We need a motorised turntable for the welding bench to add to the catalogue. It's for small fabrication shops and welding schools that put flanges on pipes with TIG or MIG and now turn the work by hand. Price it mid-market: cost matters, but it can't feel like a toy. Plan on 300 a year.

The table is 360 mm across and carries 100 kg lying flat, or 50 kg at any tilt up to upright, with the work's centre of gravity 100 mm off the face. We'll print 95 N m of turning torque, 110 N m on the tilt and 0.2 to 5 rpm either way, without end. One person sets the tilt, with no more than 100 N if it's done by hand, and it stays where it's left. Leave at least 50 mm clear through the middle for pipe and purge hoses. Our chucks bolt on with three M8 screws on a 100 or 120 mm circle. It also has to hold the torch, with a 16 to 18 mm neck, over work up to 250 mm tall. That setting must survive a change of tilt, and the support must take a 150 N knock. Welding current is up to 250 A. The customer's return cable has an M8 lug, and that current mustn't wear out the machine.

It runs on 220 V, 50 Hz single phase and must not restart by itself after a power cut. Our pedal and welder-trigger leads end in 16 mm GX plugs with three and two pins. The feet must fit a 600 mm deep bench, and it may take 500 mm of bench length, torch support aside. Two people lift it, so keep it under 55 kg. We're a general metalworking firm with machining, sheet work, welding and paint in house, and the usual suppliers for castings, mouldings, gears, heat treatment, plating and electronics.

# The design

**1. What the loads come to**

- Upright, the work's centre lies 100 mm off a face that is itself 88 mm from the tilt axis. 50 kg × 9.81 × 0.188 m = 92 N m. The head's own imbalance brings that to about 101 N m, inside the 110 N m rating.
- Flat, the pivots carry 100 kg plus a head of about 32 kg: 132 × 9.81 = 1,295 N.
- A 150 N knock on the torch support acts on a long lever, and that sizes the mast.

**2. Two side plates carry the head**

A one-sided arm would leave the bench more open. With the spindle 157 mm from its root it would carry 1,295 N × 0.157 m = 203 N m, all on one pivot. Between two plates the same load is about 650 N a side, on 30 mm trunnions in plain bronze bushes.

The plates are 4 mm steel, flanged on both edges and 294 mm apart. They lean forward 25 degrees from feet of 40 mm tube, which leaves the space under the table free. Their foot joint is 202 mm long and centred 184 mm behind the pivot: 650 N × 184 mm / (4 × 202² / 6) = 4 MPa.

Upright, the work's centre hangs 14 mm ahead of the feet. The machine's 481 N balances that if it acts only 14 mm behind their front end. Four 11 mm holes still let the customer bolt it down. It must be: loose and empty, it tips at a 150 N knock from the side on the raised slider, 150 × 0.752 m = 113 N m against 481 × 0.175 m = 84 N m. Four M10 bolts are to come with it and have yet to be listed.

**3. Tilt that holds itself**

A friction lock on a free pivot is cheaper, but the operator would have to hold 101 N m while it is loose: 200 N on a half-metre bar. A second motor adds cost for a setting made a few times a day.

A handwheel therefore drives a single-start worm and a sector cut as part of a 72-tooth wheel. One turn gives 5 degrees, and 18 turns cover the range. At about 38% efficiency the grip needs 110 / 72 / 0.38 / 0.052 m = 77 N at the full rating.

The lead angle is 4.8 degrees, so the worm locks while tooth friction stays above about 0.08. At 110 N m the sector pushes the worm with 110 / 0.0903 = 1,220 N. A thrust ball bearing at the rear block takes this, and a bronze washer takes the other direction. Sector and trunnion are bolted and dowelled to the housing, so no key carries the tilt. Two adjustable screws stop it at 0 and 90 degrees.

Vibration could still make the worm creep, so a 40 mm knob outside the near plate clamps its shaft. To hold 110 N m it needs 110 / 72 = 1.5 N m there. 100 N at the knob's rim gives 2 N m and presses its brass tip on the shaft with about 1,670 N. With a friction of 0.1 at tip and bush, that holds 2 × 0.1 × 1,670 N × 0.008 m = 2.7 N m.

**4. Turning torque beside an open bore**

A reducer on the spindle's own axis would be simplest. The size 40 worm reducer has an 18 mm bore and gives 29 N m, so it fails on both the hole and the torque. It sits to one side instead and drives a 70-tooth gear with a 20-tooth pinion.

- Speed: 1,750 rpm / (100 × 3.5) = 5 rpm.
- Torque: 0.65 N m × 350 × 0.42 = 95 N m, with 42% an estimated efficiency.
- Reducer: 95 / 3.5 = 27 N m of its 29. The 105 N m peak on starting asks 30 N m for a moment, slightly over that rating, so the supplier must allow it or the board's limit must drop from 12.5 to 12 A.
- Tooth force: 95 / 0.070 m = 1,360 N on teeth of module 2 and 18 mm face, hardened.

The spindle has a 60 mm bore. A 6016 bearing locates it, and a 6914 floats 67 mm below. With 50 kg upright the lower one sees 490 N × 139 / 67 = 1,020 N, small for its size. The motor lies under the housing, parallel to the tilt axis.

**5. Keeping weld current out of the bearings**

A 32 × 50 mm copper-graphite brush runs on a faced track under the table's rim, outside the slots. At 250 A it carries 16 A/cm². A spring presses it with about 42 N when new. Its aluminium holder sits on a laminate plate, and a short lead ends in an M8 eye; the bolt that joins the customer's lug to it isn't in the model yet. Holder and lead are insulated from the frame. A table bolted straight to the spindle would still touch it through the bearings, and a return clamped to frame or bench would send the current through them.

So a 3 mm laminate ring lies between spindle and faceplate and centres the one on the other. The six table screws sit in insulating bushes, with their heads 2.2 mm below the face, clear of the work. A laminate liner with a 3 mm wall keeps pipes off the spindle. Chuck screws may enter the table by 11 mm at most, as longer ones would bite into the ring.

**6. A torch that tilts with the table**

A mast on the frame would lose its setting: over 90 degrees, a joint 200 mm from the pivot moves 283 mm. The mast therefore stands on the tilting housing.

Its rod is 20 mm tube with a 2 mm wall. With the slider at the top, 150 N × 400 mm / 464 mm³ = 129 MPa, below the 235 MPa yield. Slider, swivel, short rod and jaw all clamp by hand. Square vees hold the neck.

**7. Control**

The box hangs outside the far plate, with a bought 24 V supply and one speed board. A relay that holds itself in through the stop button drops out when power fails. Reset works only with the pedal and mode switch off, and starts nothing. The pedal and trigger sockets are at the back. The motor lead hangs in a loop, since the head only tilts 90 degrees. No wire crosses the endless rotation.

**8. Making 300 a year**

- *Frame, housing, box:* mainly laser-cut and bent steel, welded or screwed. A cast housing would need patterns and the same machining afterwards. The housing's bearing seat, trunnion seats and lower edges are finished after welding, and its shell is 0.5 mm short so that the rear plate seats on the two thick ends alone.
- *Spindle, trunnions, pivot flanges, tie rods, laminate ring, bore liner:* turned. Bearing seats on the spindle are ground.
- *Worm, gear, pinion:* cut, hardened and ground by the gear supplier. The sector is cast iron, with a throat so that its teeth wrap the worm.
- *Rear plate and torch clamps:* milled 6061 aluminium. One rear plate holds both lower bearings, which fixes the gear centres there.
- *Bought:* motor, reducer, bearings, bushes, handwheel, brush, knobs, rubber ball, supply, switches and connectors.

**9. Assembly and service**

1. Weld, machine and coat the side frames, housing and mast post.
2. Fit the top bearing, cover, spindle, gear, nut and lower bearing, then close the housing with the rear plate and pinion.
3. Add reducer, motor, near trunnion, sector and brush unit.
4. Lay the head in a cradle. Slide both sides onto the trunnions and the tie rods' spigots, and screw them up.
5. Lift the worm into mesh. Hollow dowels round its block screws fix the position.
6. Fit handwheel, clamp knob, dial, bore liner, laminate ring, faceplate, motor plug and torch mast. The rubber ball goes on last.

The reducer comes off from outside on its adapter, without opening the housing. The brush lifts out upwards once the faceplate is off and its braid is unscrewed.

**10. Check against the brief**

- 360 mm table, chuck circles: met, with three M8 threads on each circle.
- 100 kg flat: met by calculation, 4 MPa at the plates' foot joint against a yield of 235; proof load to be tested.
- 50 kg tilted: 101 of 110 N m with the work centred on the table's axis; a 2 kg torch at the top of the mast makes it about 109. That is too close to call met: the head's imbalance must be measured, and a counterweight added if it's higher.
- 95 N m turning: not shown, as the estimated efficiency leaves nothing over; to be tested, and a stronger motor and power supply fitted if it falls short.
- 5 rpm, endless both ways: met. 0.2 rpm under load: to be tested.
- Tilt 0 to 90 degrees: met. Effort about 77 N and holding 110 N m under vibration: to be tested.
- Clear hole: met; the liner in the spindle's 60 mm bore leaves 60 - 2 × 3 = 54 mm. A pipe that reaches over √(92² + 250²) - 10 = 256 mm below the tilt axis strikes a tie rod as it tilts; the rods must move if the buyer tilts longer ones.
- 250 A and M8 return: met, for continuous welding too. A 35 mm² lead, rated at 300 A for 60% duty, would then carry only 300 × √0.6 = 232 A. Lead and brush braid are therefore 50 mm², good for 232 × √(50 / 35) = 277 A; to be tested.
- Machine spared from welding current: met only in part. Ring, bushes and liner insulate faceplate and pipe from the spindle, even if the return is clamped to the frame or bench. A pipe that runs out of true could still touch the motor's flange under the housing, 30 mm from the axis, which needs an insulating cover.
- Torch neck: met; the vees close to 14.6 mm, and an 18 mm neck lifts the cap only (18 - 14.6) × √2 = 4.8 mm.
- 250 mm work: met for clearance; the clamp lifts 282 mm from the table with the slider fully on its rod. A level neck then lies 65 mm above the work, and whether each torch's head fits in that is to be tested. A chuck over 282 - 250 = 32 mm high uses up the clearance; unless the buyer's 250 mm includes it, the rod must be longer.
- Torch setting kept through a tilt: met, since the mast tilts with the table.
- 150 N knock: met in the rod, at 129 MPa, and against tipping only with the feet bolted down. On a loaded upright table it also brings the tilt to 109 + 150 × 0.408 m = 170 N m, for which worm, sector and clamp have to be worked out. The grip of the hand clamps and the housing's 5 mm wall: to be tested.
- Supply, plugs, no restart: met by the circuit; to be tested.
- Bench: met, feet 530 mm long and 435 mm over handwheel and control box.
- Mass: met, 49 kg.
- Mid-market cost: not costed; that must be done before release.

Trade-offs, not all of them settled:

- The worm's margin against creeping is small, and the hand clamp helps only when it is turned tight. It must be slackened before each tilt. If the loaded table creeps with the clamp slack, the worm needs a smaller lead angle.
- 50 kg well off the table's axis can exceed 110 N m part-way through the tilt. With a 2 kg torch at the top of the mast, √(110² - 109²) = 14.8 N m is left for the offset, which is 14.8 / 490 N = 30 mm. The catalogue would allow 25 mm, if the buyer agrees, and clamp and worm drive are to be proof-loaded at it.
- The worm mesh is open and needs cleaning and grease. It can crush fingers, and protection from that is missed. It needs a sheet-steel guard, but the upright housing leaves only 147 - 28 - 17.5 - 100 = 1.5 mm beside the worm. How a guard can cover the places where the sector's teeth run in, and still let the housing pass, has to be worked out; the model that follows doesn't have one.
- With the short rod fully in its sleeve, the torch clamp stops about 120 mm from the table's axis, so the torch's neck must span the rest. Whether the buyer's torches do is still to be asked; if not, the short rod must grow.
- With the table upright, the mast reaches 456 mm forward of the pivot and points at the welder. A 35 mm rubber ball covers the tube's open end. It plugs into the bore, so that the slider keeps the whole rod, and must be pulled out before the slider comes off.

The guard and the other open points above hold up the release.

design.py (build123d, millimetres) builds the pieces and their assembly, and ends with product, the parts list, where each made piece names the folder of its shop programs. Its other words: bodies: what moves as one, the first standing still; joins: how the copies of a body hold; joints: a tree, each at 0 in the pose drawn; after: joints that move first; holds_by: the pair that keeps a setting, or hand, or load; stops: copies that meet at the end of a range; couples: gears, screws, belts and cables; springs: their two ends; cables: drawn only; order: each copy with the way it comes from, and how far; show: about six seconds of the product at work; comes_out: pulls right out; carries: the load of its use; yearly: how many are made in a year; spec: the ratings, loads, sizes and flows of such a product; drives: what moves each axis; tools: tool points with their payload; unit: two parts of one bought reducer or screw. Part 1 of 4:

FILE: design.py
"""Bench welding positioner: a 360 mm table, turned by a motor and tilted by a handwheel, with its torch mast."""

from math import acos, atan, cos, degrees, pi, radians, sin, sqrt, tan

from build123d import *


TILT = 53  # from level
TABLE_TURN = 63
TORCH_ANGLE = 14
LEAD_IN = 0.5  # chamfer on bores, spigots and shaft ends
RUN = 0.05  # play of a running fit, off the shaft
SLIP = 0.02  # play of a keyed or piloted fit, off the shaft
PRESS = 0.02  # a hole for a bought pin (m6) or ring is this much under size
SEAT_OVER, BUSH_OVER = 0.01, 0.04  # over size: a ground bearing seat (k5), a sintered bush as sold (s7)

# Feet and side plates
FOOT_FRONT, FOOT_REAR, FOOT_Y = -174, 356, 155
TUBE, TUBE_WALL, TUBE_R = 40, 2.5, 3
PAD_L, PAD_T = 85, 3
BENCH_HOLE, BENCH_IN = 11, 24  # for M10 bench bolts
FOOT_L = FOOT_REAR - FOOT_FRONT - 2 * PAD_T
FOOT_X = (FOOT_FRONT + FOOT_REAR) / 2
FOOT_TOP = PAD_T + TUBE
PIVOT_Z = 344
SIDE_Y, SIDE_T, SIDE_R = 147, 4, 4  # inner face, thickness, bend radius
SIDE_LEAN, FRONT_FLANGE, REAR_FLANGE = 25, 17, 24  # the front flange is the shortest that the brake's die takes
SIDE_FRONT, SIDE_REAR = 83, 285  # where the two bends begin, on the foot
SIDE_TOP, SIDE_NOSE, SIDE_BROW = 47, -3, -24  # from the pivot: top edge, top of the front flange, front end of the top edge
SIDE_CORNER, SIDE_SNIPE = 12, 9
TIE_D, TIE_THREAD = 20, 10
TIE_SPIGOT, TIE_SPIGOT_L = 14, 3.5  # in reamed holes, so that the two side frames line up
TIE_AT = [(92, 94 - PIVOT_Z), (226, 94 - PIVOT_Z)]

# Pivots
JOURNAL = 30
PIVOT_BUSH, PIVOT_BUSH_L, PIVOT_COLLAR, PIVOT_COLLAR_T = 38, 20, 46, 4
PIVOT_D, PIVOT_T, PIVOT_PILOT = 76, 12, 48
PIVOT_HOLES = [(x * 22, y * 22) for x in (-1, 1) for y in (-1, 1)]
PIVOT_SINK_D, PIVOT_SINK = 8, 4.5
INDEX_FROM, INDEX_TO, INDEX_DEPTH = 26, 33, 0.3  # the mark that the dial is read against
END_PLAY, PIVOT_RUN = 0.2, 0.1  # the bushes stand in a bolted frame, so their journals have more play
SHIM_D, SHIM_T = 42, 1  # DIN 988, chosen at assembly to set the end play
DIAL_D, DIAL_T, DIAL_Y = 50, 2, SIDE_Y + SIDE_T + PIVOT_T + 0.5
TICK_W, TICK_DEPTH, TICK_END = 0.3, 0.3, 24
TICKS = [(2.5 * k, 17 if k % 4 == 0 else 20) for k in range(-12, 61)]  # angle, inner radius

# Tilt gearing, greased: the worm locks itself, with a lead angle of 4.8 degrees
WORM_MODULE, SECTOR_TEETH, WORM_PITCH_D = 2.5, 72, 30
PRESSURE_ANGLE, WORM_BACKLASH = 20, 0.3
LEAD_ANGLE = degrees(atan(WORM_MODULE / WORM_PITCH_D))
WORM_LEAD = pi * WORM_MODULE / cos(radians(LEAD_ANGLE))
SECTOR_R = SECTOR_TEETH * WORM_LEAD / (2 * pi)
WORM_CENTRES = SECTOR_R + WORM_PITCH_D / 2
WORM_RISE, WORM_OFF, WORM_L = 19, 28, 36  # slope of the shaft, its distance from the plate, length of the thread
WORM_TIP_D, WORM_ROOT_D = WORM_PITCH_D + 2 * WORM_MODULE, WORM_PITCH_D - 2.5 * WORM_MODULE
WORM_GROOVE_W = WORM_LEAD / 2 - 2.5 * WORM_MODULE * tan(radians(PRESSURE_ANGLE))  # at the root
WORM_GROOVE_Z = -radians((WORM_RISE - TILT) % (360 / SECTOR_TEETH)) * SECTOR_R  # the groove that holds a tooth of the sector
WORM_JOURNAL, WORM_BODY, WORM_BUSH = 16, 23.5, 22
THRUST_D, THRUST_T = 26, 1.5
THRUST_BEARING = (17, 30, 9)  # 51103, at the rear block, where the load pushes the worm
BLOCK_AT, BLOCK_T = (-32, 72), 16  # along the shaft from the mesh
BLOCK_BASE, BLOCK_BASE_H, BLOCK_NECK, BLOCK_H, BLOCK_CORNER = 38, 17, 27, 42, 6
BLOCK_SCREWS, BLOCK_THREAD_L = (-11, 11), 14.3
CLAMP_KNOB, CLAMP_AT, CLAMP_BOSS_D, CLAMP_BOSS_L = (40, 15, 6, 25), 95, 18, 14  # the hand clamp presses on the shaft, behind the rear block
BLOCK_DOWEL, BLOCK_DOWEL_L, BLOCK_DOWEL_DEPTH = 10, 8, 4.6  # hollow dowels round the screws set the mesh and take the thrust
SECTOR_W, SECTOR_EDGE, SECTOR_HUB, SECTOR_BLEND = 18, 15, 76, 10
SECTOR_RIM, THROAT_R = SECTOR_R + 1.3 * WORM_MODULE, WORM_PITCH_D / 2 - WORM_MODULE  # the teeth wrap the worm
HOB_D, WRAP = 32, 1.4  # the hob is a little larger than the worm, so that the teeth bear along their middle; they rise so far round it
SECTOR_BOLTS = [(x * 24, z * 13) for x in (-1, 1) for z in (-1, 1)]  # four M8 and a dowel, through the trunnion's flange into the housing
SECTOR_DOWEL, SECTOR_DOWEL_L, SECTOR_DOWEL_AT, SECTOR_SINK_D = 8, 40, (29, 0), 14
SECTOR_Y = SIDE_Y - WORM_OFF - SECTOR_W / 2  # its inner face
SECTOR_HUB_L = SIDE_Y - PIVOT_COLLAR_T - END_PLAY - SHIM_T - SECTOR_Y
STOP_R, STOP_ANGLE, STOP_THREAD, STOP_HEAD = 65, 10, 10, 16  # a cap screw's head on the sector meets the stop screws
STOP_WASHER_T = 6  # a thick washer brings that head in line with the stop screws
LUG_W, LUG_L, LUG_T, LUG_OFF = 16, 22, 12, 11
WHEEL_D, WHEEL_AT, WHEEL_RIM_W, WHEEL_RIM_T = 120, 205, 11, 7
WHEEL_HUB_D, WHEEL_HUB_L, WHEEL_SEAT, WHEEL_BORE, WHEEL_WASHER_T = 28, 24, 177, 12, 3
GRIP_R, GRIP_D, GRIP_BOSS = 52, 13, 15
GRIP_PIN, GRIP_PIN_L, GRIP_HEAD, GRIP_THREAD_L, GRIP_BORE = 8, 50, 5.5, 11, 8.1  # the grip revolves on a shoulder screw, ISO 7379

# Keys to DIN 6885: width, height, length, depth in the shaft, depth in the hub, chamfer
HUB_KEY = (8, 7, 25, 4, 3.3, 0.3)
PINION_KEY = (6, 6, 32, 3.5, 2.8, 0.3)
SMALL_KEY = (4, 4, 16, 2.5, 1.8, 0.2)

# The head, measured from the pivot with the table level
HOUSING_L, HOUSING_TOP, HOUSING_BOTTOM = 194, 30, -22
HOUSING_NEAR, HOUSING_FAR, SHELL_T, SHELL_R, END_T = -100, 140, 5, 5, 12  # with the table upright, the near end passes beside the worm
SHELL_SHORT = 0.5  # the rear plate seats on the two ends alone, which are faced after welding
END_SCREWS, END_DOWEL, DOWEL, DOWEL_L = (-72, 72), 45, 6, 18
TRUNNION_COLLAR, TRUNNION_SPIGOT, TRUNNION_FLATS = 42, 25, 42
END_FLAT_W, END_FLAT = 80, 1  # the trunnions' seats are faced this deep and reamed in line after welding
SPINDLE_Y = 10
BOSS_D, BOSS_TOP, BOSS_PILOT, BOSS_BORE = 150, 60, 136, 116
TOP_BEARING, LOW_BEARING, PINION_BEARING = (80, 125, 22), (70, 100, 16), (20, 42, 12)  # 6016, 6914, 6004
COVER_T, COVER_CIRCLE, COVER_BORE, COVER_RELIEF, COVER_STEP = 4, 138, 92, 114, 1
TABLE_D, TABLE_T, TABLE_FACE, TABLE_BORE, TABLE_EDGE = 360, 11.5, 88, 71, 1
TABLE_BACK = TABLE_FACE - TABLE_T
TABLE_CIRCLE, TABLE_SINK_D, TABLE_SINK = 114, 15, 7
TABLE_RING_D, TABLE_RING_T, TABLE_RING_TOP = 128, 3, 7.5  # the laminate ring between spindle and table; its collar centres the table
TABLE_BUSH, TABLE_BUSH_HOLE = (6.4, 9, 14.8, 1.5, 6), 9.2  # insulates a table screw: bore, outside, flange, its thickness, length under it
LINER_BORE, LINER_HEAD_D, LINER_HEAD = 54, 64.8, 2  # keeps pipes off the spindle; the ring holds its head down
SLOT_W, SLOT_FROM, SLOT_TO = 11, 69, 136
CHUCK_CIRCLES = (100, 120)  # three M8 on each, for 200 and 300 mm welding chucks
RINGS, RING_DEPTH = (180, 240, 300), 0.5
SPINDLE_BORE, SPINDLE_FLANGE, SPINDLE_SHOULDER, SPINDLE_PILOT, SPINDLE_PILOT_H = 60, 126, 90, 65, 3
GEAR_SEAT, NUT_THREAD, NUT_PITCH, NUT_D, NUT_H = 78, 75, 2, 98, 13
MODULE, GEAR_TEETH, PINION_TEETH, BACKLASH = 2, 70, 20, 0.15
GEAR_Z, GEAR_W, GEAR_HUB, PINION_W = 4, 18, 92, 20
GEAR_L = BOSS_TOP - TOP_BEARING[2] - GEAR_Z
PINION_ANGLE = 67  # round the spindle, from the rear
REAR_T, ISLAND_TOP, ISLAND_WALL, REAR_BORE = 8, -10, 10, 74
REAR_BOTTOM = HOUSING_BOTTOM - REAR_T
LOW_FLOAT, HUB_FLOAT = 1, 0.5  # free along the axis: under the low bearing, and at each end of the reducer's hub
PINION_SHOULDER, PINION_HOLE, PINION_END = 26, 36, 18
ADAPTER_FROM, ADAPTER_TO, ADAPTER_W, ADAPTER_T, ADAPTER_CORNER = -32, 113, 80, 12, 6
ADAPTER_FRONT, ADAPTER_REAR, ADAPTER_PITCH, EAR_W = -24, 105, 44, 60  # its screws stand clear of the reducer

# Size 40 worm reducer and its 90 mm frame motor
REDUCER_CENTRES, REDUCER_W, REDUCER_HUB_L, REDUCER_HALF, REDUCER_BACK, REDUCER_INPUT = 40, 71, 78, 50, 71.5, 70
REDUCER_PILOT, REDUCER_PILOT_H, REDUCER_RATIO = 60, 3, 100
REDUCER_CIRCLE, REDUCER_THREAD_L = 75, 10  # NMRV040 side face: four M6 round the spigot
REDUCER_Z = REAR_BOTTOM - ADAPTER_T - REDUCER_W / 2
MOTOR_D, MOTOR_L, MOTOR_FLANGE, MOTOR_FLANGE_T, MOTOR_CIRCLE, MOTOR_PILOT = 80, 125, 90, 8, 104, 83
MOTOR_SHAFT, MOTOR_SHAFT_L, MOTOR_OUTLET = 11, 23, 24

# Weld return: the brush runs on the table's back, outside the nuts and washers of M10 bolts in the slots
BRUSH_R, BRUSH_ANGLE = 163, 144  # from the spindle; round it from the rear
BRUSH_W, BRUSH_T, BRUSH_L, BRUSH_CORNER = 50, 32, 40, 2.5  # 19 A a square centimetre at 300 A
TRACK_FROM, TRACK_DEPTH = 144, 0.3  # the brush's track is faced
BRUSH_FOOT = TABLE_BACK + TRACK_DEPTH - BRUSH_L
HOLDER_W, HOLDER_T, HOLDER_CORNER, HOLDER_PLAY = 64, 40, 3, 0.3  # the box that guides the brush
HOLDER_TO, HOLDER_FLOOR, HOLDER_STEP, HOLDER_STEM = 68, 34.5, 31, 32  # its top, floor and underside; the stem under it
HOLDER_FOOT_FROM, HOLDER_FOOT_T = 72, 18
HOLDER_SCREWS = [(y, z) for y in (79, 97) for z in (7, 21)]
INSULATOR_OUTLINE = [(52, 30), (52, 0), (72, -20), (108, -20), (108, 30)]
INSULATOR_T, INSULATOR_SINK, INSULATOR_SCREWS = 10, 3, [(61, 10), (80, -11), (99, -11)]
SPRING_D, SPRING_WIRE, SPRING_COILS, SPRING_FREE, SPRING_SEAT, SPRING_HOLE = 22, 1.6, 6, 58, 16.5, 23
SPRING_L = BRUSH_FOOT - SPRING_SEAT
BRAID_W, BRAID_T, BRAID_SLOT, BRAID_SLOT_FROM, BRAID_BEND = 16, 5, 17, 13, 7
BRAID_FROM, BRAID_OUT, BRAID_BACK = 46, 40, 24  # its loop lets the brush rise as it wears
TERMINAL_Z, TERMINAL_THREAD_L = 8.5, 14.5  # one M8 screw holds braid and lead on the holder
LEAD_D, LEAD_L, LEAD_LEAN = 13, 102, 7  # from eye to eye; it hangs toward the housing
LUG_D, LUG_PALM, LUG_NECK, LUG_BARREL = 15, 2.4, 16, 15

# Torch mast
ROD_X, ROD_Y, ROD_D, ROD_WALL, ROD_L = 243, -20, 20, 2, 450
ROD_BALL, ROD_BALL_SEAT, ROD_BALL_PLUG = 35, 24, 15  # a rubber ball covers the rod's end: diameter, its flat, its plug's length
POST_Z, POST_D, POST_WALL = -8, 25, 2.5
POST_FOOT_L, POST_FOOT_W, POST_FOOT_T, POST_FOOT_UP = 64, 36, 6, 4.5  # it stays on the shell, above the rear plate
POST_SCREWS = [(x * 23, POST_FOOT_UP + y * 10) for x in (-1, 1) for y in (-1, 1)]
POST_REACH = ROD_X - HOUSING_L / 2 - POST_FOOT_T
ELBOW_D, ELBOW_L, ELBOW_LUG, ELBOW_LUG_W, ELBOW_SLIT = 28, 32, 22, 13.5, 1.5
ELBOW_SCREWS, ELBOW_SINK_D, ELBOW_SINK = [(17, -5.5), (17, 5.5)], 7.5, 1.5
BLEND, ELBOW_BLEND = 3.5, 6.5  # these are milled from bar
SLIDER_Z, SLIDER_D, SLIDER_BAND, SLIDER_L, SLIDER_GAP = 364, 28, 30, 36, 1
SLIDER_BOLT_Y, SLIDER_EAR, SLIDER_EAR_T = -22, 14, 6
KNOB_Y, SEAT_T = 22, 14
SEAT_RELIEF, SEAT_RELIEF_DEPTH = 24, 0.5  # the swivel grips on its rim
CAP_D, CAP_T, CAP_FROM, CAP_TO = 30, 6, -29, 29
CAP_SCREWS = [(SLIDER_BOLT_Y, side * 14) for side in (-1, 1)]  # a small screw on each side of the wing nut
SWIVEL_AT, SWIVEL_D, SWIVEL_T, SWIVEL_HOLE = (-20, 23), 30, 14, 12
SWIVEL_FLATS, SWIVEL_WASHER_D, SWIVEL_WASHER_T, SWIVEL_PLAY = 10, 22, 3, 0.2  # flats on the slider's post keep the lever's washer from turning
LEVER_THREAD_L, LEVER_RISE, LEVER_L, LEVER_HEAD, LEVER_BAR, LEVER_BALL = 18, 11, 30, 9, 5, 10
SLEEVE_Y, SLEEVE_Z, SLEEVE_W, SLEEVE_FROM, SLEEVE_TO = 28, -5, 24, -7, 29
SLEEVE_LOW, SLEEVE_HIGH, SLEEVE_KNOB, SLEEVE_WING = -19, 10, 21, 0
ARM_D, ARM_L, ARM_THREAD_L, ARM_OUT = 16, 106, 15, -43  # the short rod; its shoulder from the swivel
EYE_D, EYE_T, EYE_BORE, EYE_NECK, EYE_NECK_W = 34, 16, 20, 27, 18
EYE_LUG, EYE_LUG_W, EYE_LUG_ANGLE, EYE_SCREW, EYE_SLIT = 27, 14, 225, 22, 2
EYE_LUG_ROOT, EYE_RING, EYE_RING_DEPTH = 18, 28, 0.4
JAW_W, JAW_L, JAW_T, JAW_CORNER = 24, 62, 16, 2
JAW_COLLAR_D, JAW_COLLAR = 23, 3
VEE_DEPTH, VEE_ROOT = 10.3, 6.5  # square vees, for torch necks of 15 to 20
CAP_VEE = 0.5  # the cap's lies nearer the hinge, so that both centre on a neck of 16
HINGE_AT, HINGE_UP, HINGE_PIN, HINGE_HOLE, HINGE_LUG_W, HINGE_LUG_L, HINGE_LUG_H = 25, 6, 4, 4.1, 9, 11, 10
JAW_STUD, JAW_CAP_T, JAW_CAP_TAIL, JAW_CAP_CROWN = -24, 16, 7, 12
FORK_W, FORK_FROM, TAIL_SLOT = 10, 14, 6.5
SWING_Z, SWING_PIN, SWING_EYE, SWING_EYE_T, SWING_L = 9, 5, 12, 6, 40  # the stud is a swing bolt, DIN 444

# Control box, measured from its lower front corner on the wall next to the frame
BOX_AT = (-13, 181, 131)
BOX_L, BOX_W, BOX_H, BOX_T, BOX_R, BOX_LIP = 245, 73, 196, 1.5, 1.5, 18
BOX_GAP, HOOD_LOW, HOOD_HIGH, PANEL_T = 0.2, 6, 20, 1
BOX_FIXINGS = [(91, 55), (33, 159), (232, 24)]
BOX_SPACER = BOX_AT[1] - SIDE_Y - SIDE_T
LID_SCREWS, LID_SCREW_Y = (25, 220), 11
VENT_W, VENT_L, VENT_PITCH, VENT_COUNT, VENT_ROWS = 3, 30, 10, 12, (35, 160)
SUPPLY_L, SUPPLY_W, SUPPLY_H, SUPPLY_STEP, SUPPLY_PITCH, SUPPLY_AT = 159, 97, 30, 17, 9.5, (132, 138)
SUPPLY_HOLES = [(x * 58.5, y * 38.5) for x in (-1, 1) for y in (-1, 1)]  # its maker lets an M3 screw enter 2 at most
BOARD_L, BOARD_W, BOARD_T, BOARD_CORNER, BOARD_AT, BOARD_UP = 150, 70, 1.6, 2, (125, 46), 10
BOARD_HOLES = [(x * 70, y * 30) for x in (-1, 1) for y in (-1, 1)] + [(17, 30)]  # the fifth bears the trigger's terminal
EARTH_AT, COVER_EARTH_AT = [(228, 100), (228, 120), (228, 140)], (228, 104)  # a stud each for inlet, supply and cover
EARTH_TAG_T, EARTH_LOCK = 0.8, (4.1, 7.6, 0.9)  # DIN 127 B
CONTROLS = {"speed": (37, 72, 7.2), "mode": (16, 106, 12.2), "way": (50, 106, 12.2), "weld": (16, 141, 12.2), "lamp": (36.5, 141, 10.2),
            "power": (57, 141, 12.2), "reset": (19, 174, 12.2), "stop": (51, 174, 16.2)}
SOCKETS = {"motor": (45, 26, 20, 4), "pedal": (50, 130, 16, 3), "trigger": (50, 165, 16, 2)}  # across, up, GX size, pins
SOCKET_PLAY, INLET_AT, INLET_CUT = 0.2, (45, 72), (27.5, 32)  # IEC C14
# Connectors on the board: x, y of pin 1, pitch
PLUGS = {"supply": (-65, -4, 5.08), "motor": (65, -9, 5.08), "speed": (54, 28, 2.5), "mode": (-51, 28, 2.5), "reset": (-42, 28, 2.5), "stop": (-33, 28, 2.5),
         "lamp": (-24, 28, 2.5), "pedal": (-60, 28, 2.5), "trigger": (7, 27, 5.08), "way": (-15, 28, 2.5)}
TRIMMERS = {"least": (30, 28), "boost": (62, 18), "limit": (44, 28)}  # pin 1 on the board
TRIMMER_HOLE, TRIMMER_SCREW = 9, (1, -1)  # they are set through the cover
PLUG_TURN = {"supply": -90, "motor": 90, "trigger": 180}  # the screw terminals face the board's edges

# Metric fasteners: pitch, clearance hole, cap head, hexagon key, nut across flats, nut height, washer bore, outside and thickness
METRIC = {3: (0.5, 3.4, 5.5, 2.5, 5.5, 2.4, 3.2, 7, 0.5), 4: (0.7, 4.5, 7, 3, 7, 3.2, 4.3, 9, 0.8), 5: (0.8, 5.5, 8.5, 4, 8, 4.7, 5.3, 10, 1),
          6: (1, 6.6, 10, 5, 10, 5.2, 6.4, 12, 1.6), 8: (1.25, 9, 13, 6, 13, 6.8, 8.4, 16, 1.6), 10: (1.5, 11, 16, 8, 16, 8.4, 10.5, 20, 2)}
PITCH, CLEAR, WASHER_T = ({d: row[k] for d, row in METRIC.items()} for k in (0, 1, 8))
CORE = {d: round(d - pitch + 0.001, 1) for d, pitch in PITCH.items()}
CLINCH_HOLE, STANDOFF_HOLE = {4: 5.4, 5: 6.4}, 4.2
SUNK_HEAD = 2.24  # ISO 10642, times the thread

UP = (Align.CENTER, Align.CENTER, Align.MIN)
DOWN = (Align.CENTER, Align.CENTER, Align.MAX)
X, Y, Z = Vector(1, 0, 0), Vector(0, 1, 0), Vector(0, 0, 1)


def polar(radius, angle):
    return radius * cos(radians(angle)), radius * sin(radians(angle))


def circle_of(diameter, count, start=0):
    return [polar(diameter / 2, start + 360 * k / count) for k in range(count)]


def at(origin, z_dir=Z, x_dir=None):
    """A place whose z axis points along z_dir."""
    return Plane(tuple(origin), x_dir=x_dir or (Y if abs(Vector(z_dir).X) > 0.9 else X), z_dir=z_dir).location


def turned(profile):
    """A solid of revolution about z, from (diameter, z) corners."""
    with BuildPart(mode=Mode.PRIVATE) as body:
        with BuildSketch(Plane.XZ):
            Polygon(*[(d / 2, z) for d, z in profile], align=None)
        revolve(axis=Axis.Z)
    return body.part


def drill_depth(thread, length):
    return length + 1.5 * PITCH[thread] + 0.1


def tapped(thread, length):
    """A blind tapped hole down from z = 0, with its drill's point."""
    depth, core = drill_depth(thread, length), CORE[thread]
    return turned([(0, 0), (thread, 0), (thread, -length), (core, -length), (core, -depth), (0, -depth - 0.3 * core)])


def keyway(key):
    """A closed keyway under the shaft's crown at z = 0, lying along x."""
    with BuildPart(mode=Mode.PRIVATE) as slot:
        with BuildSketch():
            SlotOverall(key[2], key[0])
        extrude(amount=-key[3])
    return slot.part


def bend(length, radius, thickness):
    """A right-angled bend along y from 0 to length: it leaves a sheet on z = 0 toward +x and turns up."""
    with BuildPart(mode=Mode.PRIVATE) as corner:
        with BuildSketch(Plane.XZ):
            with Locations((0, radius + thickness)):
                Circle(radius + thickness)
                Circle(radius, mode=Mode.SUBTRACT)
            Rectangle(radius + thickness, radius + thickness, align=Align.MIN, mode=Mode.INTERSECT)
        extrude(amount=-length)
    return corner.part


def flange(length, height, radius, thickness):
    """That bend with a plain leg, height over all."""
    with BuildPart(mode=Mode.PRIVATE) as leg:
        add(bend(length, radius, thickness))
        with Locations((radius, 0, radius + thickness)):
            Box(thickness, length, height - radius - thickness, align=Align.MIN)
    return leg.part


def corners_near(sketch, points, reach=2):
    return [v for v in sketch.vertices() if any((Vector(v) - Vector(*p)).length < reach for p in points)]


def corners_on(sketch, centre, radius):
    return ShapeList(v for v in sketch.vertices() if abs((Vector(v) - Vector(*centre)).length - radius) < 0.01)


def tooth_gap(module, teeth, backlash, helix=0, shift=0):
    """The gap between the involute tooth on +x and the next one."""
    pitch_r = module * teeth / 2 / cos(radians(helix))
    pressure = atan(tan(radians(PRESSURE_ANGLE)) / cos(radians(helix)))
    base_r, root_r, top_r = pitch_r * cos(pressure), pitch_r + (shift - 1.25) * module, pitch_r + (shift + 1.5) * module

    def half_gap(r):
        roll = acos(min(base_r / r, 1))
        return degrees((pi / 2 - 2 * shift * tan(radians(PRESSURE_ANGLE))) / teeth + backlash / pitch_r / 2 + tan(roll) - roll - tan(pressure) + pressure)

    start_r = max(base_r, root_r)
    radii = [start_r + (top_r - start_r) * k / 4 for k in range(5)]
    left, right = ([polar(r, 180 / teeth + side * half_gap(r)) for r in radii] for side in (-1, 1))
    floor = [polar(root_r, 180 / teeth + side * half_gap(root_r)) for side in (-1, 1)]
    with BuildSketch(mode=Mode.PRIVATE) as gap:
        with BuildLine():
            Spline(*left)
            Line(left[-1], right[-1])
            Spline(*right)
            Polyline(*([left[0], *floor, right[0]] if base_r > root_r else floor))
        make_face()
    return gap.sketch


def shaft_end(d, z, way):
    """Two corners that chamfer a shaft's end at z; way is +1 at the top."""
    return [(d, z - way * LEAD_IN), (d - 2 * LEAD_IN, z)][::way]


def bore_mouth(d, z, way):
    """Two corners that chamfer a bore's mouth at z, in the order in which a profile runs down the bore."""
    return [(d + 2 * LEAD_IN, z), (d, z - way * LEAD_IN)][::way]


def m8_stud(length):
    """The corners of an M8 stud under a shoulder at z = 0, with its point and its relief."""
    return [(0, -length), (6.2, -length), (8, 0.9 - length), (8, -3.4), (6.2, -2.5), (6.2, 0)]


# ---------------------------------------------------------------- frame

BENCH_X = FOOT_L / 2 + PAD_T - BENCH_IN


def make_foot():
    with BuildPart() as foot:
        with BuildSketch(Plane.YZ):
            RectangleRounded(TUBE, TUBE, TUBE_R)
            RectangleRounded(TUBE - 2 * TUBE_WALL, TUBE - 2 * TUBE_WALL, TUBE_R - TUBE_WALL, mode=Mode.SUBTRACT)
        extrude(amount=FOOT_L / 2, both=True)
        with BuildSketch(Plane.XZ):  # both ends mitred and left open
            Trapezoid(FOOT_L, TUBE, 45)
        extrude(amount=TUBE, both=True, mode=Mode.INTERSECT)
        with Locations((-BENCH_X, 0), (BENCH_X, 0)):
            Hole(BENCH_HOLE / 2)
    return foot.part


def make_foot_pad():
    with BuildPart() as pad:
        with BuildSketch():
            with Locations((PAD_L / 2 - BENCH_IN, 0)):
                RectangleRounded(PAD_L, TUBE, 1)
            Circle(BENCH_HOLE / 2, mode=Mode.SUBTRACT)
        extrude(amount=PAD_T)
    return pad.part


WORM_ORIGIN = Vector(*polar(WORM_CENTRES, WORM_RISE - 90))
BLOCK_HOLES = [tuple(WORM_ORIGIN + Vector(along, across).rotate(Axis.Z, WORM_RISE))[:2] for along in BLOCK_AT for across in BLOCK_SCREWS]
CLAMP_HOLE = tuple(WORM_ORIGIN + Vector(CLAMP_AT, 0).rotate(Axis.Z, WORM_RISE))[:2]
BOX_HOLES = [(BOX_AT[0] + x, BOX_AT[2] + z - PIVOT_Z) for x, z in BOX_FIXINGS]


def side_plate(holes, hole_d):
    """A leaning plate about its pivot, with both edges flanged toward +z."""
    foot, lean, outer = FOOT_TOP - PIVOT_Z, radians(SIDE_LEAN), SIDE_R + SIDE_T
    rise = Vector(-sin(lean), cos(lean))
    front_toe, rear_toe = Vector(SIDE_FRONT, foot), Vector(SIDE_REAR, foot)
    front_low = front_toe + rise * outer * tan(lean)
    nose, rear_top = front_toe + rise * (SIDE_NOSE - foot) / cos(lean), rear_toe + rise * (SIDE_TOP - foot) / cos(lean)
    front_l, rear_l = (nose - front_low).length, (rear_top - rear_toe).length
    front, rear = Location(nose, SIDE_LEAN + 180), Location(rear_toe, SIDE_LEAN)
    with BuildPart() as plate:
        with BuildSketch() as web:
            Polygon(front_toe, rear_toe, rear_top, (SIDE_BROW, SIDE_TOP), nose, align=None)
            fillet(corners_near(web, [(SIDE_BROW, SIDE_TOP)]), SIDE_CORNER)
            Circle(PIVOT_PILOT / 2, mode=Mode.SUBTRACT)
            for points, d in ((PIVOT_HOLES, 4), (TIE_AT, TIE_SPIGOT), (holes, hole_d)):
                with Locations(*points):
                    Circle(d / 2, mode=Mode.SUBTRACT)
        extrude(amount=SIDE_T)
        add([front * bend(front_l, SIDE_R, SIDE_T), rear * bend(rear_l, SIDE_R, SIDE_T)])
        with BuildSketch(Plane(front * Plane.YZ.offset(SIDE_R).location)):
            Polygon((0, outer), (front_l, outer), (front_l, FRONT_FLANGE), (SIDE_SNIPE, FRONT_FLANGE), align=None)
        extrude(amount=SIDE_T)
        with BuildSketch(Plane(rear * Plane.YZ.offset(SIDE_R).location)) as leg:
            Polygon((0, outer), (rear_l, outer), (rear_l, REAR_FLANGE), (0, REAR_FLANGE), align=None)
            fillet(corners_near(leg, [(rear_l, REAR_FLANGE)]), SIDE_CORNER)
        extrude(amount=SIDE_T)
    return plate.part


def make_near_side_plate():
    plate = side_plate(BLOCK_HOLES, BLOCK_DOWEL + SLIP)
    with BuildPart() as near:
        add(plate)
        with Locations(CLAMP_HOLE):
            Hole(CLEAR[6] / 2)
    return near.part


def make_far_side_plate():
    plate = side_plate(BOX_HOLES, CLEAR[5])
    with BuildPart() as mirrored:
        mirror(plate, Plane.XY)
    return mirrored.part


def make_stop_lug():
    """Lies flat on the side plate, with its screw along z."""
    with BuildPart() as lug:
        with BuildSketch(Plane.XZ):
            RectangleRounded(LUG_W, LUG_L, 2, align=(Align.CENTER, Align.MIN))
        extrude(amount=LUG_T / 2, both=True)
        Hole(6 / 2)
    return lug.part


def make_clamp_boss():
    """Welded inside the near side plate; the clamp's knob screws through it onto the worm shaft."""
    with BuildPart() as boss:
        Cylinder(CLAMP_BOSS_D / 2, CLAMP_BOSS_L, align=UP)
        Hole(6 / 2)
    return boss.part


TIE_THREAD_L, TIE_END = 25, SIDE_Y + TIE_SPIGOT_L
TIE_PROFILE = [(0, -TIE_END), *shaft_end(TIE_SPIGOT - SLIP, -TIE_END, -1), (TIE_SPIGOT - SLIP, -SIDE_Y), (TIE_D, -SIDE_Y),
               (TIE_D, SIDE_Y), (TIE_SPIGOT - SLIP, SIDE_Y), *shaft_end(TIE_SPIGOT - SLIP, TIE_END, 1), (0, TIE_END)]


def make_tie_rod():
    with BuildPart() as rod:
        add(turned(TIE_PROFILE))
        with Locations(at((0, 0, TIE_END)), at((0, 0, -TIE_END), -Z)):
            add(tapped(TIE_THREAD, TIE_THREAD_L), mode=Mode.SUBTRACT)
    return rod.part


PIVOT_PROFILE = [*shaft_end(PIVOT_PILOT - SLIP, -SIDE_T, -1), (PIVOT_PILOT - SLIP, 0), *shaft_end(PIVOT_D, 0, -1), *shaft_end(PIVOT_D, PIVOT_T, 1),
                 *bore_mouth(PIVOT_BUSH, PIVOT_T, 1), *bore_mouth(PIVOT_BUSH, -SIDE_T, -1)]


def make_pivot_flange():
    with BuildPart() as flange_:
        add(turned(PIVOT_PROFILE))
        with Locations(*[(x, y, PIVOT_T) for x, y in PIVOT_HOLES]):
            CounterBoreHole(CLEAR[4] / 2, PIVOT_SINK_D / 2, PIVOT_SINK)
        with BuildSketch(Plane.XY.offset(PIVOT_T)):
            with Locations((0, (INDEX_FROM + INDEX_TO) / 2)):
                SlotCenterToCenter(INDEX_TO - INDEX_FROM, 1, rotation=90)
        extrude(amount=-INDEX_DEPTH, mode=Mode.SUBTRACT)
    return flange_.part


def make_dial():
    with BuildPart() as dial:
        with BuildSketch():
            Circle(DIAL_D / 2)
            Circle(CLEAR[6] / 2, mode=Mode.SUBTRACT)
        extrude(amount=DIAL_T)
        with BuildSketch(Plane.XY.offset(DIAL_T)):
            for angle, inner in TICKS:
                with Locations(polar((inner + TICK_END) / 2, angle)):
                    Rectangle(TICK_END - inner, TICK_W, rotation=angle)
        extrude(amount=-TICK_DEPTH, mode=Mode.SUBTRACT)
    return dial.part


# ---------------------------------------------------------------- tilt drive

def make_worm_block():
    base, neck = -WORM_OFF, BLOCK_NECK / 2
    step, top = base + BLOCK_BASE_H, base + BLOCK_H
    half = [(BLOCK_BASE / 2, base), (BLOCK_BASE / 2, step), (neck, step), (neck, top - BLOCK_CORNER), (neck - BLOCK_CORNER, top)]
    with BuildPart() as block:
        with BuildSketch() as outline:
            Polygon(*half, *[(-x, y) for x, y in half[::-1]], align=None)
            fillet(corners_near(outline, [(neck, step), (-neck, step)]), BLEND)
        extrude(amount=BLOCK_T / 2, both=True)
        with Locations((0, 0, BLOCK_T / 2)):
            CounterSinkHole(WORM_BUSH / 2, WORM_BUSH / 2 + LEAD_IN, counter_sink_angle=90)
        with Locations(*[at((x, base, 0), -Y) for x in BLOCK_SCREWS]):
            add(tapped(8, BLOCK_THREAD_L), mode=Mode.SUBTRACT)
            Cylinder((BLOCK_DOWEL - PRESS) / 2, BLOCK_DOWEL_DEPTH, align=DOWN, mode=Mode.SUBTRACT)
    return block.part


WORM_FROM, WORM_TO = BLOCK_AT[0] - BLOCK_T / 2, WHEEL_SEAT + WHEEL_HUB_L - 0.5
THRUST_AT, THRUST_SEAT, THRUST_SEAT_L = BLOCK_AT[1] - BLOCK_T / 2, THRUST_BEARING[0] - SLIP, 6
WORM_SHOULDERS = (BLOCK_AT[0] + BLOCK_T / 2 + THRUST_T + END_PLAY, THRUST_AT - THRUST_BEARING[2])
WORM_RAMP = 2
END_THREAD_L = 14  # M6 in shaft ends
WORM_PROFILE = [(0, WORM_FROM), *shaft_end(WORM_JOURNAL - RUN, WORM_FROM, -1), (WORM_JOURNAL - RUN, WORM_SHOULDERS[0]), (WORM_BODY, WORM_SHOULDERS[0]),
                (WORM_BODY, -WORM_L / 2 - WORM_RAMP), (WORM_TIP_D, -WORM_L / 2 + WORM_RAMP), (WORM_TIP_D, WORM_L / 2 - WORM_RAMP), (WORM_BODY, WORM_L / 2 + WORM_RAMP),
                (WORM_BODY, WORM_SHOULDERS[1]), (THRUST_SEAT, WORM_SHOULDERS[1]), (THRUST_SEAT, WORM_SHOULDERS[1] + THRUST_SEAT_L - LEAD_IN),
                (WORM_JOURNAL - RUN, WORM_SHOULDERS[1] + THRUST_SEAT_L), *shaft_end(WORM_JOURNAL - RUN, WHEEL_SEAT, 1),
                (WHEEL_BORE - SLIP, WHEEL_SEAT), *shaft_end(WHEEL_BORE - SLIP, WORM_TO, 1), (0, WORM_TO)]
WHEEL_KEY_Z = WHEEL_SEAT + 10
WHEEL_THREAD_L = 12  # M4


def make_worm_shaft():
    root, top = WORM_ROOT_D / 2, WORM_TIP_D / 2 + 0.5
    floor, mouth = WORM_GROOVE_W / 2, WORM_GROOVE_W / 2 + (top - root) * tan(radians(PRESSURE_ANGLE))
    with BuildPart(mode=Mode.PRIVATE) as groove:  # one turn, right-handed
        with BuildLine():
            Helix(WORM_LEAD, WORM_LEAD, WORM_PITCH_D / 2)
        with BuildSketch(Plane.XZ):
            Polygon((root, -floor), (top, -mouth), (top, mouth), (root, floor), align=None)
        sweep(is_frenet=True)
    with BuildPart() as shaft:
        add(turned(WORM_PROFILE))
        for turn in range(-3, 3):
            with Locations((0, 0, WORM_GROOVE_Z + turn * WORM_LEAD)):
                add(groove.part, mode=Mode.SUBTRACT)
        with Locations(at((0, WHEEL_BORE / 2, WHEEL_KEY_Z), Y, Z)):
            add(keyway(SMALL_KEY), mode=Mode.SUBTRACT)
        with Locations((0, 0, WORM_TO)):
            add(tapped(4, WHEEL_THREAD_L), mode=Mode.SUBTRACT)
    return shaft.part


def make_handwheel():
    """Bought: three spokes, the first along +x with the grip's boss; z = 0 is the hub's seat."""
    rim_z, rim_r = WHEEL_AT - WHEEL_SEAT, WHEEL_D / 2 - WHEEL_RIM_T / 2
    with BuildPart(mode=Mode.PRIVATE) as spoke:
        with BuildSketch(Plane.YZ.offset(WHEEL_HUB_D / 2 - 4)):
            with Locations((0, WHEEL_HUB_L - 5)):
                RectangleRounded(14, 8, 2)
        with BuildSketch(Plane.YZ.offset(rim_r)):
            with Locations((0, rim_z - 1)):
                RectangleRounded(11, 6, 2)
        loft()
    with BuildPart() as wheel:
        with BuildSketch(Plane.XZ):
            with Locations((rim_r, rim_z)):
                RectangleRounded(WHEEL_RIM_T, WHEEL_RIM_W, 2)
        revolve(axis=Axis.Z)
        add(turned([*shaft_end(WHEEL_HUB_D - 4, 0, -1), (WHEEL_HUB_D, WHEEL_HUB_L - 11), *shaft_end(WHEEL_HUB_D, WHEEL_HUB_L, 1),
                    (WHEEL_BORE, WHEEL_HUB_L), *bore_mouth(WHEEL_BORE, 0, -1)]))
        with PolarLocations(0, 3):
            add(spoke.part)
        with Locations((GRIP_R, 0, rim_z)):
            Cylinder(GRIP_BOSS / 2, WHEEL_RIM_W + 1)
            Hole(6 / 2)
        Box(WHEEL_BORE / 2 + SMALL_KEY[4], SMALL_KEY[0], WHEEL_HUB_L, align=(Align.MIN, Align.CENTER, Align.MIN), mode=Mode.SUBTRACT)
    return wheel.part


GRIP_L = GRIP_PIN_L - END_PLAY
GRIP_PROFILE = [*shaft_end(GRIP_D, 0, -1), *shaft_end(GRIP_D, GRIP_L, 1), (GRIP_BORE, GRIP_L), (GRIP_BORE, 0)]


def make_grip():
    with BuildPart() as grip:
        add(turned(GRIP_PROFILE))
    return grip.part


def make_grip_screw():
    """Bought: its shoulder seats on z = 0."""
    top = GRIP_PIN_L + GRIP_HEAD
    return socketed([*shank(6, GRIP_THREAD_L), (6, -2.6), (4.6, -2.6), (4.6, 0), (GRIP_PIN, 0), (GRIP_PIN, GRIP_PIN_L), (GRIP_D, GRIP_PIN_L),
                     (GRIP_D, top - 1), (GRIP_D - 2, top), (0, top)], 4, 3.3)


def thrust_washer(housing):
    """One washer of the thrust ball bearing; the housing's, on z = 0, carries balls and cage."""
    bore, d, height = THRUST_BEARING
    if housing:
        return turned([(bore + 1, 0), (d, 0), (d, 3.2), (d - 1, 3.2), (d - 1, height - 3.2), (bore + 1, height - 3.2)])
    return turned([(bore, height - 3.2), (d - 0.2, height - 3.2), (d - 0.2, height), (bore, height)])


def on_trunnion(x, z):
    """A point of the housing's near end, as the trunnion and the sector see it."""
    return -z, x


FLANGE_BOLTS, FLANGE_DOWEL = [on_trunnion(*point) for point in SECTOR_BOLTS], on_trunnion(*SECTOR_DOWEL_AT)


def make_sector_blank():
    with BuildPart() as blank:
        with BuildSketch() as outline:
            Circle(SECTOR_RIM)
            with Locations((SECTOR_EDGE, 0)):
                Rectangle(3 * SECTOR_R, 3 * SECTOR_R, align=(Align.MAX, Align.CENTER), mode=Mode.SUBTRACT)
            Circle(SECTOR_HUB / 2)
            fillet(corners_on(outline, (0, 0), SECTOR_HUB / 2).group_by(Axis.X)[-1], SECTOR_BLEND)
        extrude(amount=SECTOR_W)
        Cylinder(SECTOR_HUB / 2, SECTOR_HUB_L, align=UP)
        with Locations(at((0, 0, 0), -Z)):
            CounterSinkHole(JOURNAL / 2, JOURNAL / 2 + LEAD_IN, counter_sink_angle=90)
        with Locations(*[(x, y, SECTOR_HUB_L) for x, y in FLANGE_BOLTS]):
            CounterBoreHole(CLEAR[8] / 2, SECTOR_SINK_D / 2, SECTOR_HUB_L - SECTOR_W)
        for point, d in ((polar(STOP_R, STOP_ANGLE), STOP_THREAD), (FLANGE_DOWEL, SECTOR_DOWEL + SLIP)):
            with Locations(point):
                Hole(d / 2)
    return blank.part


def wrap_width(rise):
    """Half the width of the sector's teeth over which they rise so far round the worm."""
    return sqrt(rise * (HOB_D - rise))


def make_worm_sector():
    twist = degrees(tan(radians(LEAD_ANGLE)) / SECTOR_R)  # a millimetre of face width
    wrap = [(side * wrap_width(rise), rise) for side, rise in ((-1, WRAP), (-1, WRAP / 4), (0, 0), (1, WRAP / 4), (1, WRAP))]
    gaps = [Location((0, 0, SECTOR_W / 2 + offset), offset * twist) * tooth_gap(WORM_MODULE, SECTOR_TEETH, WORM_BACKLASH, LEAD_ANGLE, rise / WORM_MODULE).face()
            for offset, rise in [(-SECTOR_W / 2 - 1, WRAP), *wrap, (SECTOR_W / 2 + 1, WRAP)]]
    with BuildPart(mode=Mode.PRIVATE) as flute:
        for sections in (gaps[:2], gaps[1:-1], gaps[-2:]):
            loft(sections)
    blank = make_sector_blank()
    with BuildPart() as sector:
        add(blank)
        with Locations((0, 0, SECTOR_W / 2)):
            Torus(WORM_CENTRES, THROAT_R, rotation=(0, 0, 180), mode=Mode.SUBTRACT)
        with PolarLocations(0, SECTOR_TEETH // 2, -90, 180):
            add(flute.part, mode=Mode.SUBTRACT)
    return sector.part


# ---------------------------------------------------------------- housing

SHELL_FROM, SHELL_TO = HOUSING_NEAR + END_T, HOUSING_FAR - END_T
SHELL_REAR_HOLES = [(ROD_Y + y, POST_Z + z) for y, z in POST_SCREWS]


def make_housing_shell():
    with BuildPart() as shell:
        with BuildSketch(Plane.XZ.offset(-SHELL_TO)):
            with Locations((0, -HOUSING_TOP)):
                RectangleRounded(HOUSING_L, 4 * HOUSING_TOP, SHELL_R + SHELL_T)
                RectangleRounded(HOUSING_L - 2 * SHELL_T, 4 * HOUSING_TOP - 2 * SHELL_T, SHELL_R, mode=Mode.SUBTRACT)
        extrude(amount=SHELL_TO - SHELL_FROM)
        split(bisect_by=Plane.XY.offset(HOUSING_BOTTOM + SHELL_SHORT))
        with Locations((0, SPINDLE_Y)):
            Hole(BOSS_PILOT / 2 + 0.15)
        with Locations(*[at((side * HOUSING_L / 2, y, z), X) for side, holes in ((-1, INSULATOR_SCREWS), (1, SHELL_REAR_HOLES)) for y, z in holes]):
            Cylinder(5 / 2, 3 * SHELL_T, mode=Mode.SUBTRACT)
    return shell.part


END_SCREW_DEPTH, END_DOWEL_DEPTH = 12, 10


def make_housing_end():
    with BuildPart() as end:
        with BuildSketch() as outline:
            with Locations((0, (HOUSING_TOP + HOUSING_BOTTOM) / 2)):
                Rectangle(HOUSING_L, HOUSING_TOP - HOUSING_BOTTOM)
            fillet(outline.vertices().group_by(Axis.Y)[-1], SHELL_R + SHELL_T)
            Circle(TRUNNION_SPIGOT / 2, mode=Mode.SUBTRACT)
        extrude(amount=END_T)
        with Locations((0, 0, END_T)):
            Box(END_FLAT_W, HOUSING_L, END_FLAT, align=DOWN, mode=Mode.SUBTRACT)
        with Locations(*[at((x, HOUSING_BOTTOM, END_T / 2), -Y) for x in END_SCREWS]):
            add(tapped(6, END_SCREW_DEPTH), mode=Mode.SUBTRACT)
        with Locations(at((END_DOWEL, HOUSING_BOTTOM, END_T / 2), -Y)):
            Cylinder((DOWEL - PRESS) / 2, END_DOWEL_DEPTH + 1, align=DOWN, mode=Mode.SUBTRACT)
    return end.part


def make_housing_drive_end():
    """The near end, which also takes the sector's screws and dowel."""
    plain = make_housing_end()
    with BuildPart() as end:
        add(plain)
        for points, d in ((SECTOR_BOLTS, 8), ([SECTOR_DOWEL_AT], SECTOR_DOWEL - PRESS)):
            with Locations(*points):
                Hole(d / 2)
    return end.part


NEAR_SEAT, FAR_SEAT, SPIGOT_L = HOUSING_NEAR + END_FLAT, HOUSING_FAR - END_FLAT, END_T - END_FLAT


def trunnion_profile(spigot, collar_d, collar, length, seat=0):
    """z = 0 lies on the housing's end; the sector's seat lies between collar and journal."""
    step = [(JOURNAL - SLIP, collar), (JOURNAL - SLIP, collar + seat - LEAD_IN)] if seat else []
    return [(0, -SPIGOT_L), *shaft_end(spigot, -SPIGOT_L, -1), (spigot, 0), (collar_d, 0), *shaft_end(collar_d, collar, 1),
            *step, (JOURNAL - PIVOT_RUN, collar + seat), *shaft_end(JOURNAL - PIVOT_RUN, length, 1), (0, length)]


NEAR_COLLAR, NEAR_TRUNNION_L = SECTOR_Y + NEAR_SEAT, DIAL_Y + NEAR_SEAT
NEAR_TRUNNION_PROFILE = trunnion_profile(TRUNNION_SPIGOT - SLIP, SECTOR_HUB, NEAR_COLLAR, NEAR_TRUNNION_L, SECTOR_HUB_L)
FAR_TRUNNION_PROFILE = trunnion_profile(TRUNNION_SPIGOT + BUSH_OVER, TRUNNION_COLLAR, SIDE_Y - PIVOT_COLLAR_T - FAR_SEAT, DIAL_Y - FAR_SEAT)


def make_near_trunnion():
    with BuildPart() as trunnion:
        add(turned(NEAR_TRUNNION_PROFILE))
        Box(TRUNNION_FLATS, 2 * SECTOR_HUB, 2 * NEAR_TRUNNION_L, mode=Mode.INTERSECT)  # the flats clear the rear plate
        for points, d in ((FLANGE_BOLTS, CLEAR[8]), ([FLANGE_DOWEL], SECTOR_DOWEL + SLIP)):
            with Locations(*points):
                Hole(d / 2)
        with Locations((0, 0, NEAR_TRUNNION_L)):
            add(tapped(6, END_THREAD_L), mode=Mode.SUBTRACT)
    return trunnion.part


def make_far_trunnion():
    with BuildPart() as trunnion:
        add(turned(FAR_TRUNNION_PROFILE))
    return trunnion.part


TOP_SEAT = BOSS_TOP - TOP_BEARING[2]
BOSS_PROFILE = [*shaft_end(BOSS_PILOT, HOUSING_TOP - SHELL_T, -1), (BOSS_PILOT, HOUSING_TOP), (BOSS_D, HOUSING_TOP), *shaft_end(BOSS_D, BOSS_TOP, 1),
                *bore_mouth(TOP_BEARING[1], BOSS_TOP, 1), (TOP_BEARING[1], TOP_SEAT), (BOSS_BORE, TOP_SEAT), (BOSS_BORE, HOUSING_TOP - SHELL_T)]
COVER_HOLES, COVER_THREAD_L = circle_of(COVER_CIRCLE, 4, 45), 10


def make_bearing_boss():
    with BuildPart() as boss:
        add(turned(BOSS_PROFILE))
        with Locations(*[(x, y, BOSS_TOP) for x, y in COVER_HOLES]):
            add(tapped(5, COVER_THREAD_L), mode=Mode.SUBTRACT)
    return boss.part


COVER_PROFILE = [(COVER_RELIEF, 0), (BOSS_D, 0), (BOSS_D, COVER_T), (COVER_BORE, COVER_T), (COVER_BORE, COVER_STEP), (COVER_RELIEF, COVER_STEP)]


def make_bearing_cover():
    with BuildPart() as cover:
        add(turned(COVER_PROFILE))
        with Locations(*[(x, y, COVER_T) for x, y in COVER_HOLES]):
            CounterSinkHole(CLEAR[5] / 2, SUNK_HEAD * 5 / 2, counter_sink_angle=90)
    return cover.part


PINION_AT = tuple(Vector(0, SPINDLE_Y) + Vector(*polar(MODULE * (GEAR_TEETH + PINION_TEETH) / 2, PINION_ANGLE)))[:2]
REAR_SCREWS = [(x, y) for x in END_SCREWS for y in (HOUSING_NEAR + END_T / 2, HOUSING_FAR - END_T / 2)]
REAR_DOWELS = [(END_DOWEL, HOUSING_NEAR + END_T / 2), (-END_DOWEL, HOUSING_FAR - END_T / 2)]
REDUCER_HOLES = circle_of(REDUCER_CIRCLE, 4, 45)
REDUCER_SCREWS = [(PINION_AT[0] + x, PINION_AT[1] + y) for x, y in REDUCER_HOLES]
FRONT_SCREWS, EAR_SCREWS = ([(x, PINION_AT[1] + side * ADAPTER_PITCH / 2) for side in (-1, 1)] for x in (ADAPTER_FRONT, ADAPTER_REAR))
REAR_SEATS = [((0, SPINDLE_Y), LOW_BEARING[1], LOW_BEARING[2] + LOW_FLOAT, REAR_BORE), (PINION_AT, PINION_BEARING[1] - PRESS, PINION_BEARING[2], PINION_HOLE)]

def make_rear_plate():
    """Closes the housing: both lower bearings sit in an island inside, and an ear at the rear takes two of the adapter's screws."""
    spindle = (0, SPINDLE_Y)
    with BuildPart() as plate:
        with BuildSketch(Plane.XY.offset(REAR_BOTTOM)) as outline:
            with Locations((0, (HOUSING_NEAR + HOUSING_FAR) / 2)):
                Rectangle(HOUSING_L, HOUSING_FAR - HOUSING_NEAR)
            with Locations((0, PINION_AT[1])):
                Rectangle(ADAPTER_TO, EAR_W, align=(Align.MIN, Align.CENTER))
            fillet(corners_near(outline, [(HOUSING_L / 2, PINION_AT[1] + side * EAR_W / 2) for side in (-1, 1)]), ISLAND_WALL)
            fillet(outline.vertices().group_by(Axis.X)[-1], ADAPTER_CORNER - 1)
        extrude(amount=REAR_T)
        with BuildSketch(Plane.XY.offset(HOUSING_BOTTOM)) as island:
            for centre, bearing in ((spindle, LOW_BEARING), (PINION_AT, PINION_BEARING)):
                with Locations(centre):
                    Circle(bearing[1] / 2 + ISLAND_WALL)
            fillet(corners_on(island, spindle, LOW_BEARING[1] / 2 + ISLAND_WALL).sort_by(Axis.Y)[-2:], 2 * ISLAND_WALL)
        extrude(amount=ISLAND_TOP - HOUSING_BOTTOM)
        for centre, seat, width, below in REAR_SEATS:
            with Locations((*centre, ISLAND_TOP)):
                CounterBoreHole(below / 2, seat / 2, width)
                Cone(seat / 2, seat / 2 + LEAD_IN, LEAD_IN, align=DOWN, mode=Mode.SUBTRACT)
        for points, d in ((REAR_SCREWS + EAR_SCREWS, CLEAR[6]), (FRONT_SCREWS, 6), (REAR_DOWELS, DOWEL + SLIP)):
            with Locations(*points):
                Hole(d / 2)
    return plate.part


def make_reducer_adapter():
    """Screwed to the reducer's side face, so that the drive comes off from outside; z = 0 lies on the rear plate."""
    with BuildPart() as adapter:
        with BuildSketch():
            with Locations(((ADAPTER_FROM + ADAPTER_TO) / 2, PINION_AT[1])):
                RectangleRounded(ADAPTER_TO - ADAPTER_FROM, ADAPTER_W, ADAPTER_CORNER)
            # The reducer centres itself on the pinion's shaft; the notch clears a screw of the rear plate
            for points, d in (([PINION_AT], REDUCER_PILOT + 1), (REAR_SCREWS[-1:], METRIC[6][2] + 5), (FRONT_SCREWS, CLEAR[6]), (EAR_SCREWS, 6)):
                with Locations(*points):
                    Circle(d / 2, mode=Mode.SUBTRACT)
        extrude(amount=-ADAPTER_T)
        with Locations(*REDUCER_SCREWS):
            CounterSinkHole(CLEAR[6] / 2, SUNK_HEAD * 6 / 2, counter_sink_angle=90)
    return adapter.part


# ---------------------------------------------------------------- rotation

SPINDLE_FACE = TABLE_BACK - TABLE_RING_T
SPINDLE_END, SPINDLE_TOP, FLANGE_UNDER = REAR_BOTTOM + 2, SPINDLE_FACE + SPINDLE_PILOT_H, BOSS_TOP + COVER_T + 1
THREAD_RELIEF_D, THREAD_RELIEF = NUT_THREAD - 3, (GEAR_Z - 3, GEAR_Z + 1)
LOW_JOURNAL, TOP_JOURNAL, PINION_JOURNAL = (bearing[0] + SEAT_OVER for bearing in (LOW_BEARING, TOP_BEARING, PINION_BEARING))
SPINDLE_PROFILE = [*shaft_end(LOW_JOURNAL, SPINDLE_END, -1), (LOW_JOURNAL, ISLAND_TOP), (NUT_THREAD - 2, ISLAND_TOP), (NUT_THREAD, ISLAND_TOP + 1),
                   (NUT_THREAD, THREAD_RELIEF[0]), (THREAD_RELIEF_D, THREAD_RELIEF[0]), (THREAD_RELIEF_D, THREAD_RELIEF[1]),
                   *shaft_end(GEAR_SEAT - RUN, THREAD_RELIEF[1], -1), (GEAR_SEAT - RUN, TOP_SEAT + 0.5), *shaft_end(TOP_JOURNAL, TOP_SEAT + 0.5, -1),
                   (TOP_JOURNAL, BOSS_TOP), (SPINDLE_SHOULDER, BOSS_TOP), (SPINDLE_SHOULDER, FLANGE_UNDER), *shaft_end(SPINDLE_FLANGE, FLANGE_UNDER, -1),
                   *shaft_end(SPINDLE_FLANGE, SPINDLE_FACE, 1), (SPINDLE_PILOT - SLIP, SPINDLE_FACE), *shaft_end(SPINDLE_PILOT - SLIP, SPINDLE_TOP, 1),
                   *bore_mouth(SPINDLE_BORE, SPINDLE_TOP, 1), *bore_mouth(SPINDLE_BORE, SPINDLE_END, -1)]
TABLE_SCREWS = circle_of(TABLE_CIRCLE, 6, 30)
CHUCK_HOLES = [point for d in CHUCK_CIRCLES for point in circle_of(d, 3)]
GEAR_KEY_Z = GEAR_Z + GEAR_L / 2


def make_spindle():
    with BuildPart() as spindle:
        add(turned(SPINDLE_PROFILE))
        with Locations(at((GEAR_SEAT / 2, 0, GEAR_KEY_Z), X, Z)):
            add(keyway(HUB_KEY), mode=Mode.SUBTRACT)
        with Locations(*TABLE_SCREWS):
            Hole(6 / 2)
    return spindle.part


GEAR_D, PINION_D = MODULE * (GEAR_TEETH + 2), MODULE * (PINION_TEETH + 2)
GEAR_PROFILE = [*shaft_end(GEAR_D, 0, -1), *shaft_end(GEAR_D, GEAR_W, 1), (GEAR_HUB, GEAR_W), *shaft_end(GEAR_HUB, GEAR_L, 1),
                *bore_mouth(GEAR_SEAT, GEAR_L, 1), *bore_mouth(GEAR_SEAT, 0, -1)]


def make_spindle_gear():
    gap = tooth_gap(MODULE, GEAR_TEETH, BACKLASH)
    with BuildPart() as gear:
        add(turned(GEAR_PROFILE))
        with BuildSketch():
            with PolarLocations(0, GEAR_TEETH):
                add(gap)
        extrude(amount=GEAR_W, dir=Z, mode=Mode.SUBTRACT)
        Box(GEAR_SEAT / 2 + HUB_KEY[4], HUB_KEY[0], GEAR_L, align=(Align.MIN, Align.CENTER, Align.MIN), mode=Mode.SUBTRACT)
    return gear.part


PINION_Z = GEAR_Z + (GEAR_W - PINION_W) / 2
PINION_TOP, PINION_STEP, PINION_FOOT = PINION_Z + PINION_W, REDUCER_Z + REDUCER_HUB_L / 2 + HUB_FLOAT, REDUCER_Z - REDUCER_HUB_L / 2 - HUB_FLOAT
PINION_PROFILE = [(0, PINION_FOOT), *shaft_end(PINION_END - SLIP, PINION_FOOT, -1), (PINION_END - SLIP, PINION_STEP),
                  (PINION_JOURNAL, PINION_STEP), (PINION_JOURNAL, ISLAND_TOP), (PINION_SHOULDER, ISLAND_TOP), (PINION_SHOULDER, PINION_Z),
                  *shaft_end(PINION_D, PINION_Z, -1), *shaft_end(PINION_D, PINION_TOP, 1), (0, PINION_TOP)]


def make_pinion_shaft():
    gap = tooth_gap(MODULE, PINION_TEETH, BACKLASH)
    with BuildPart() as shaft:
        add(turned(PINION_PROFILE))
        with BuildSketch(Plane.XY.offset(PINION_Z)):
            with PolarLocations(0, PINION_TEETH):
                add(gap)
        extrude(amount=PINION_W, dir=Z, mode=Mode.SUBTRACT)
        with Locations(at((PINION_END / 2, 0, REDUCER_Z), X, Z)):
            add(keyway(PINION_KEY), mode=Mode.SUBTRACT)
        with Locations(at((0, 0, PINION_FOOT), -Z)):
            add(tapped(6, END_THREAD_L), mode=Mode.SUBTRACT)
    return shaft.part
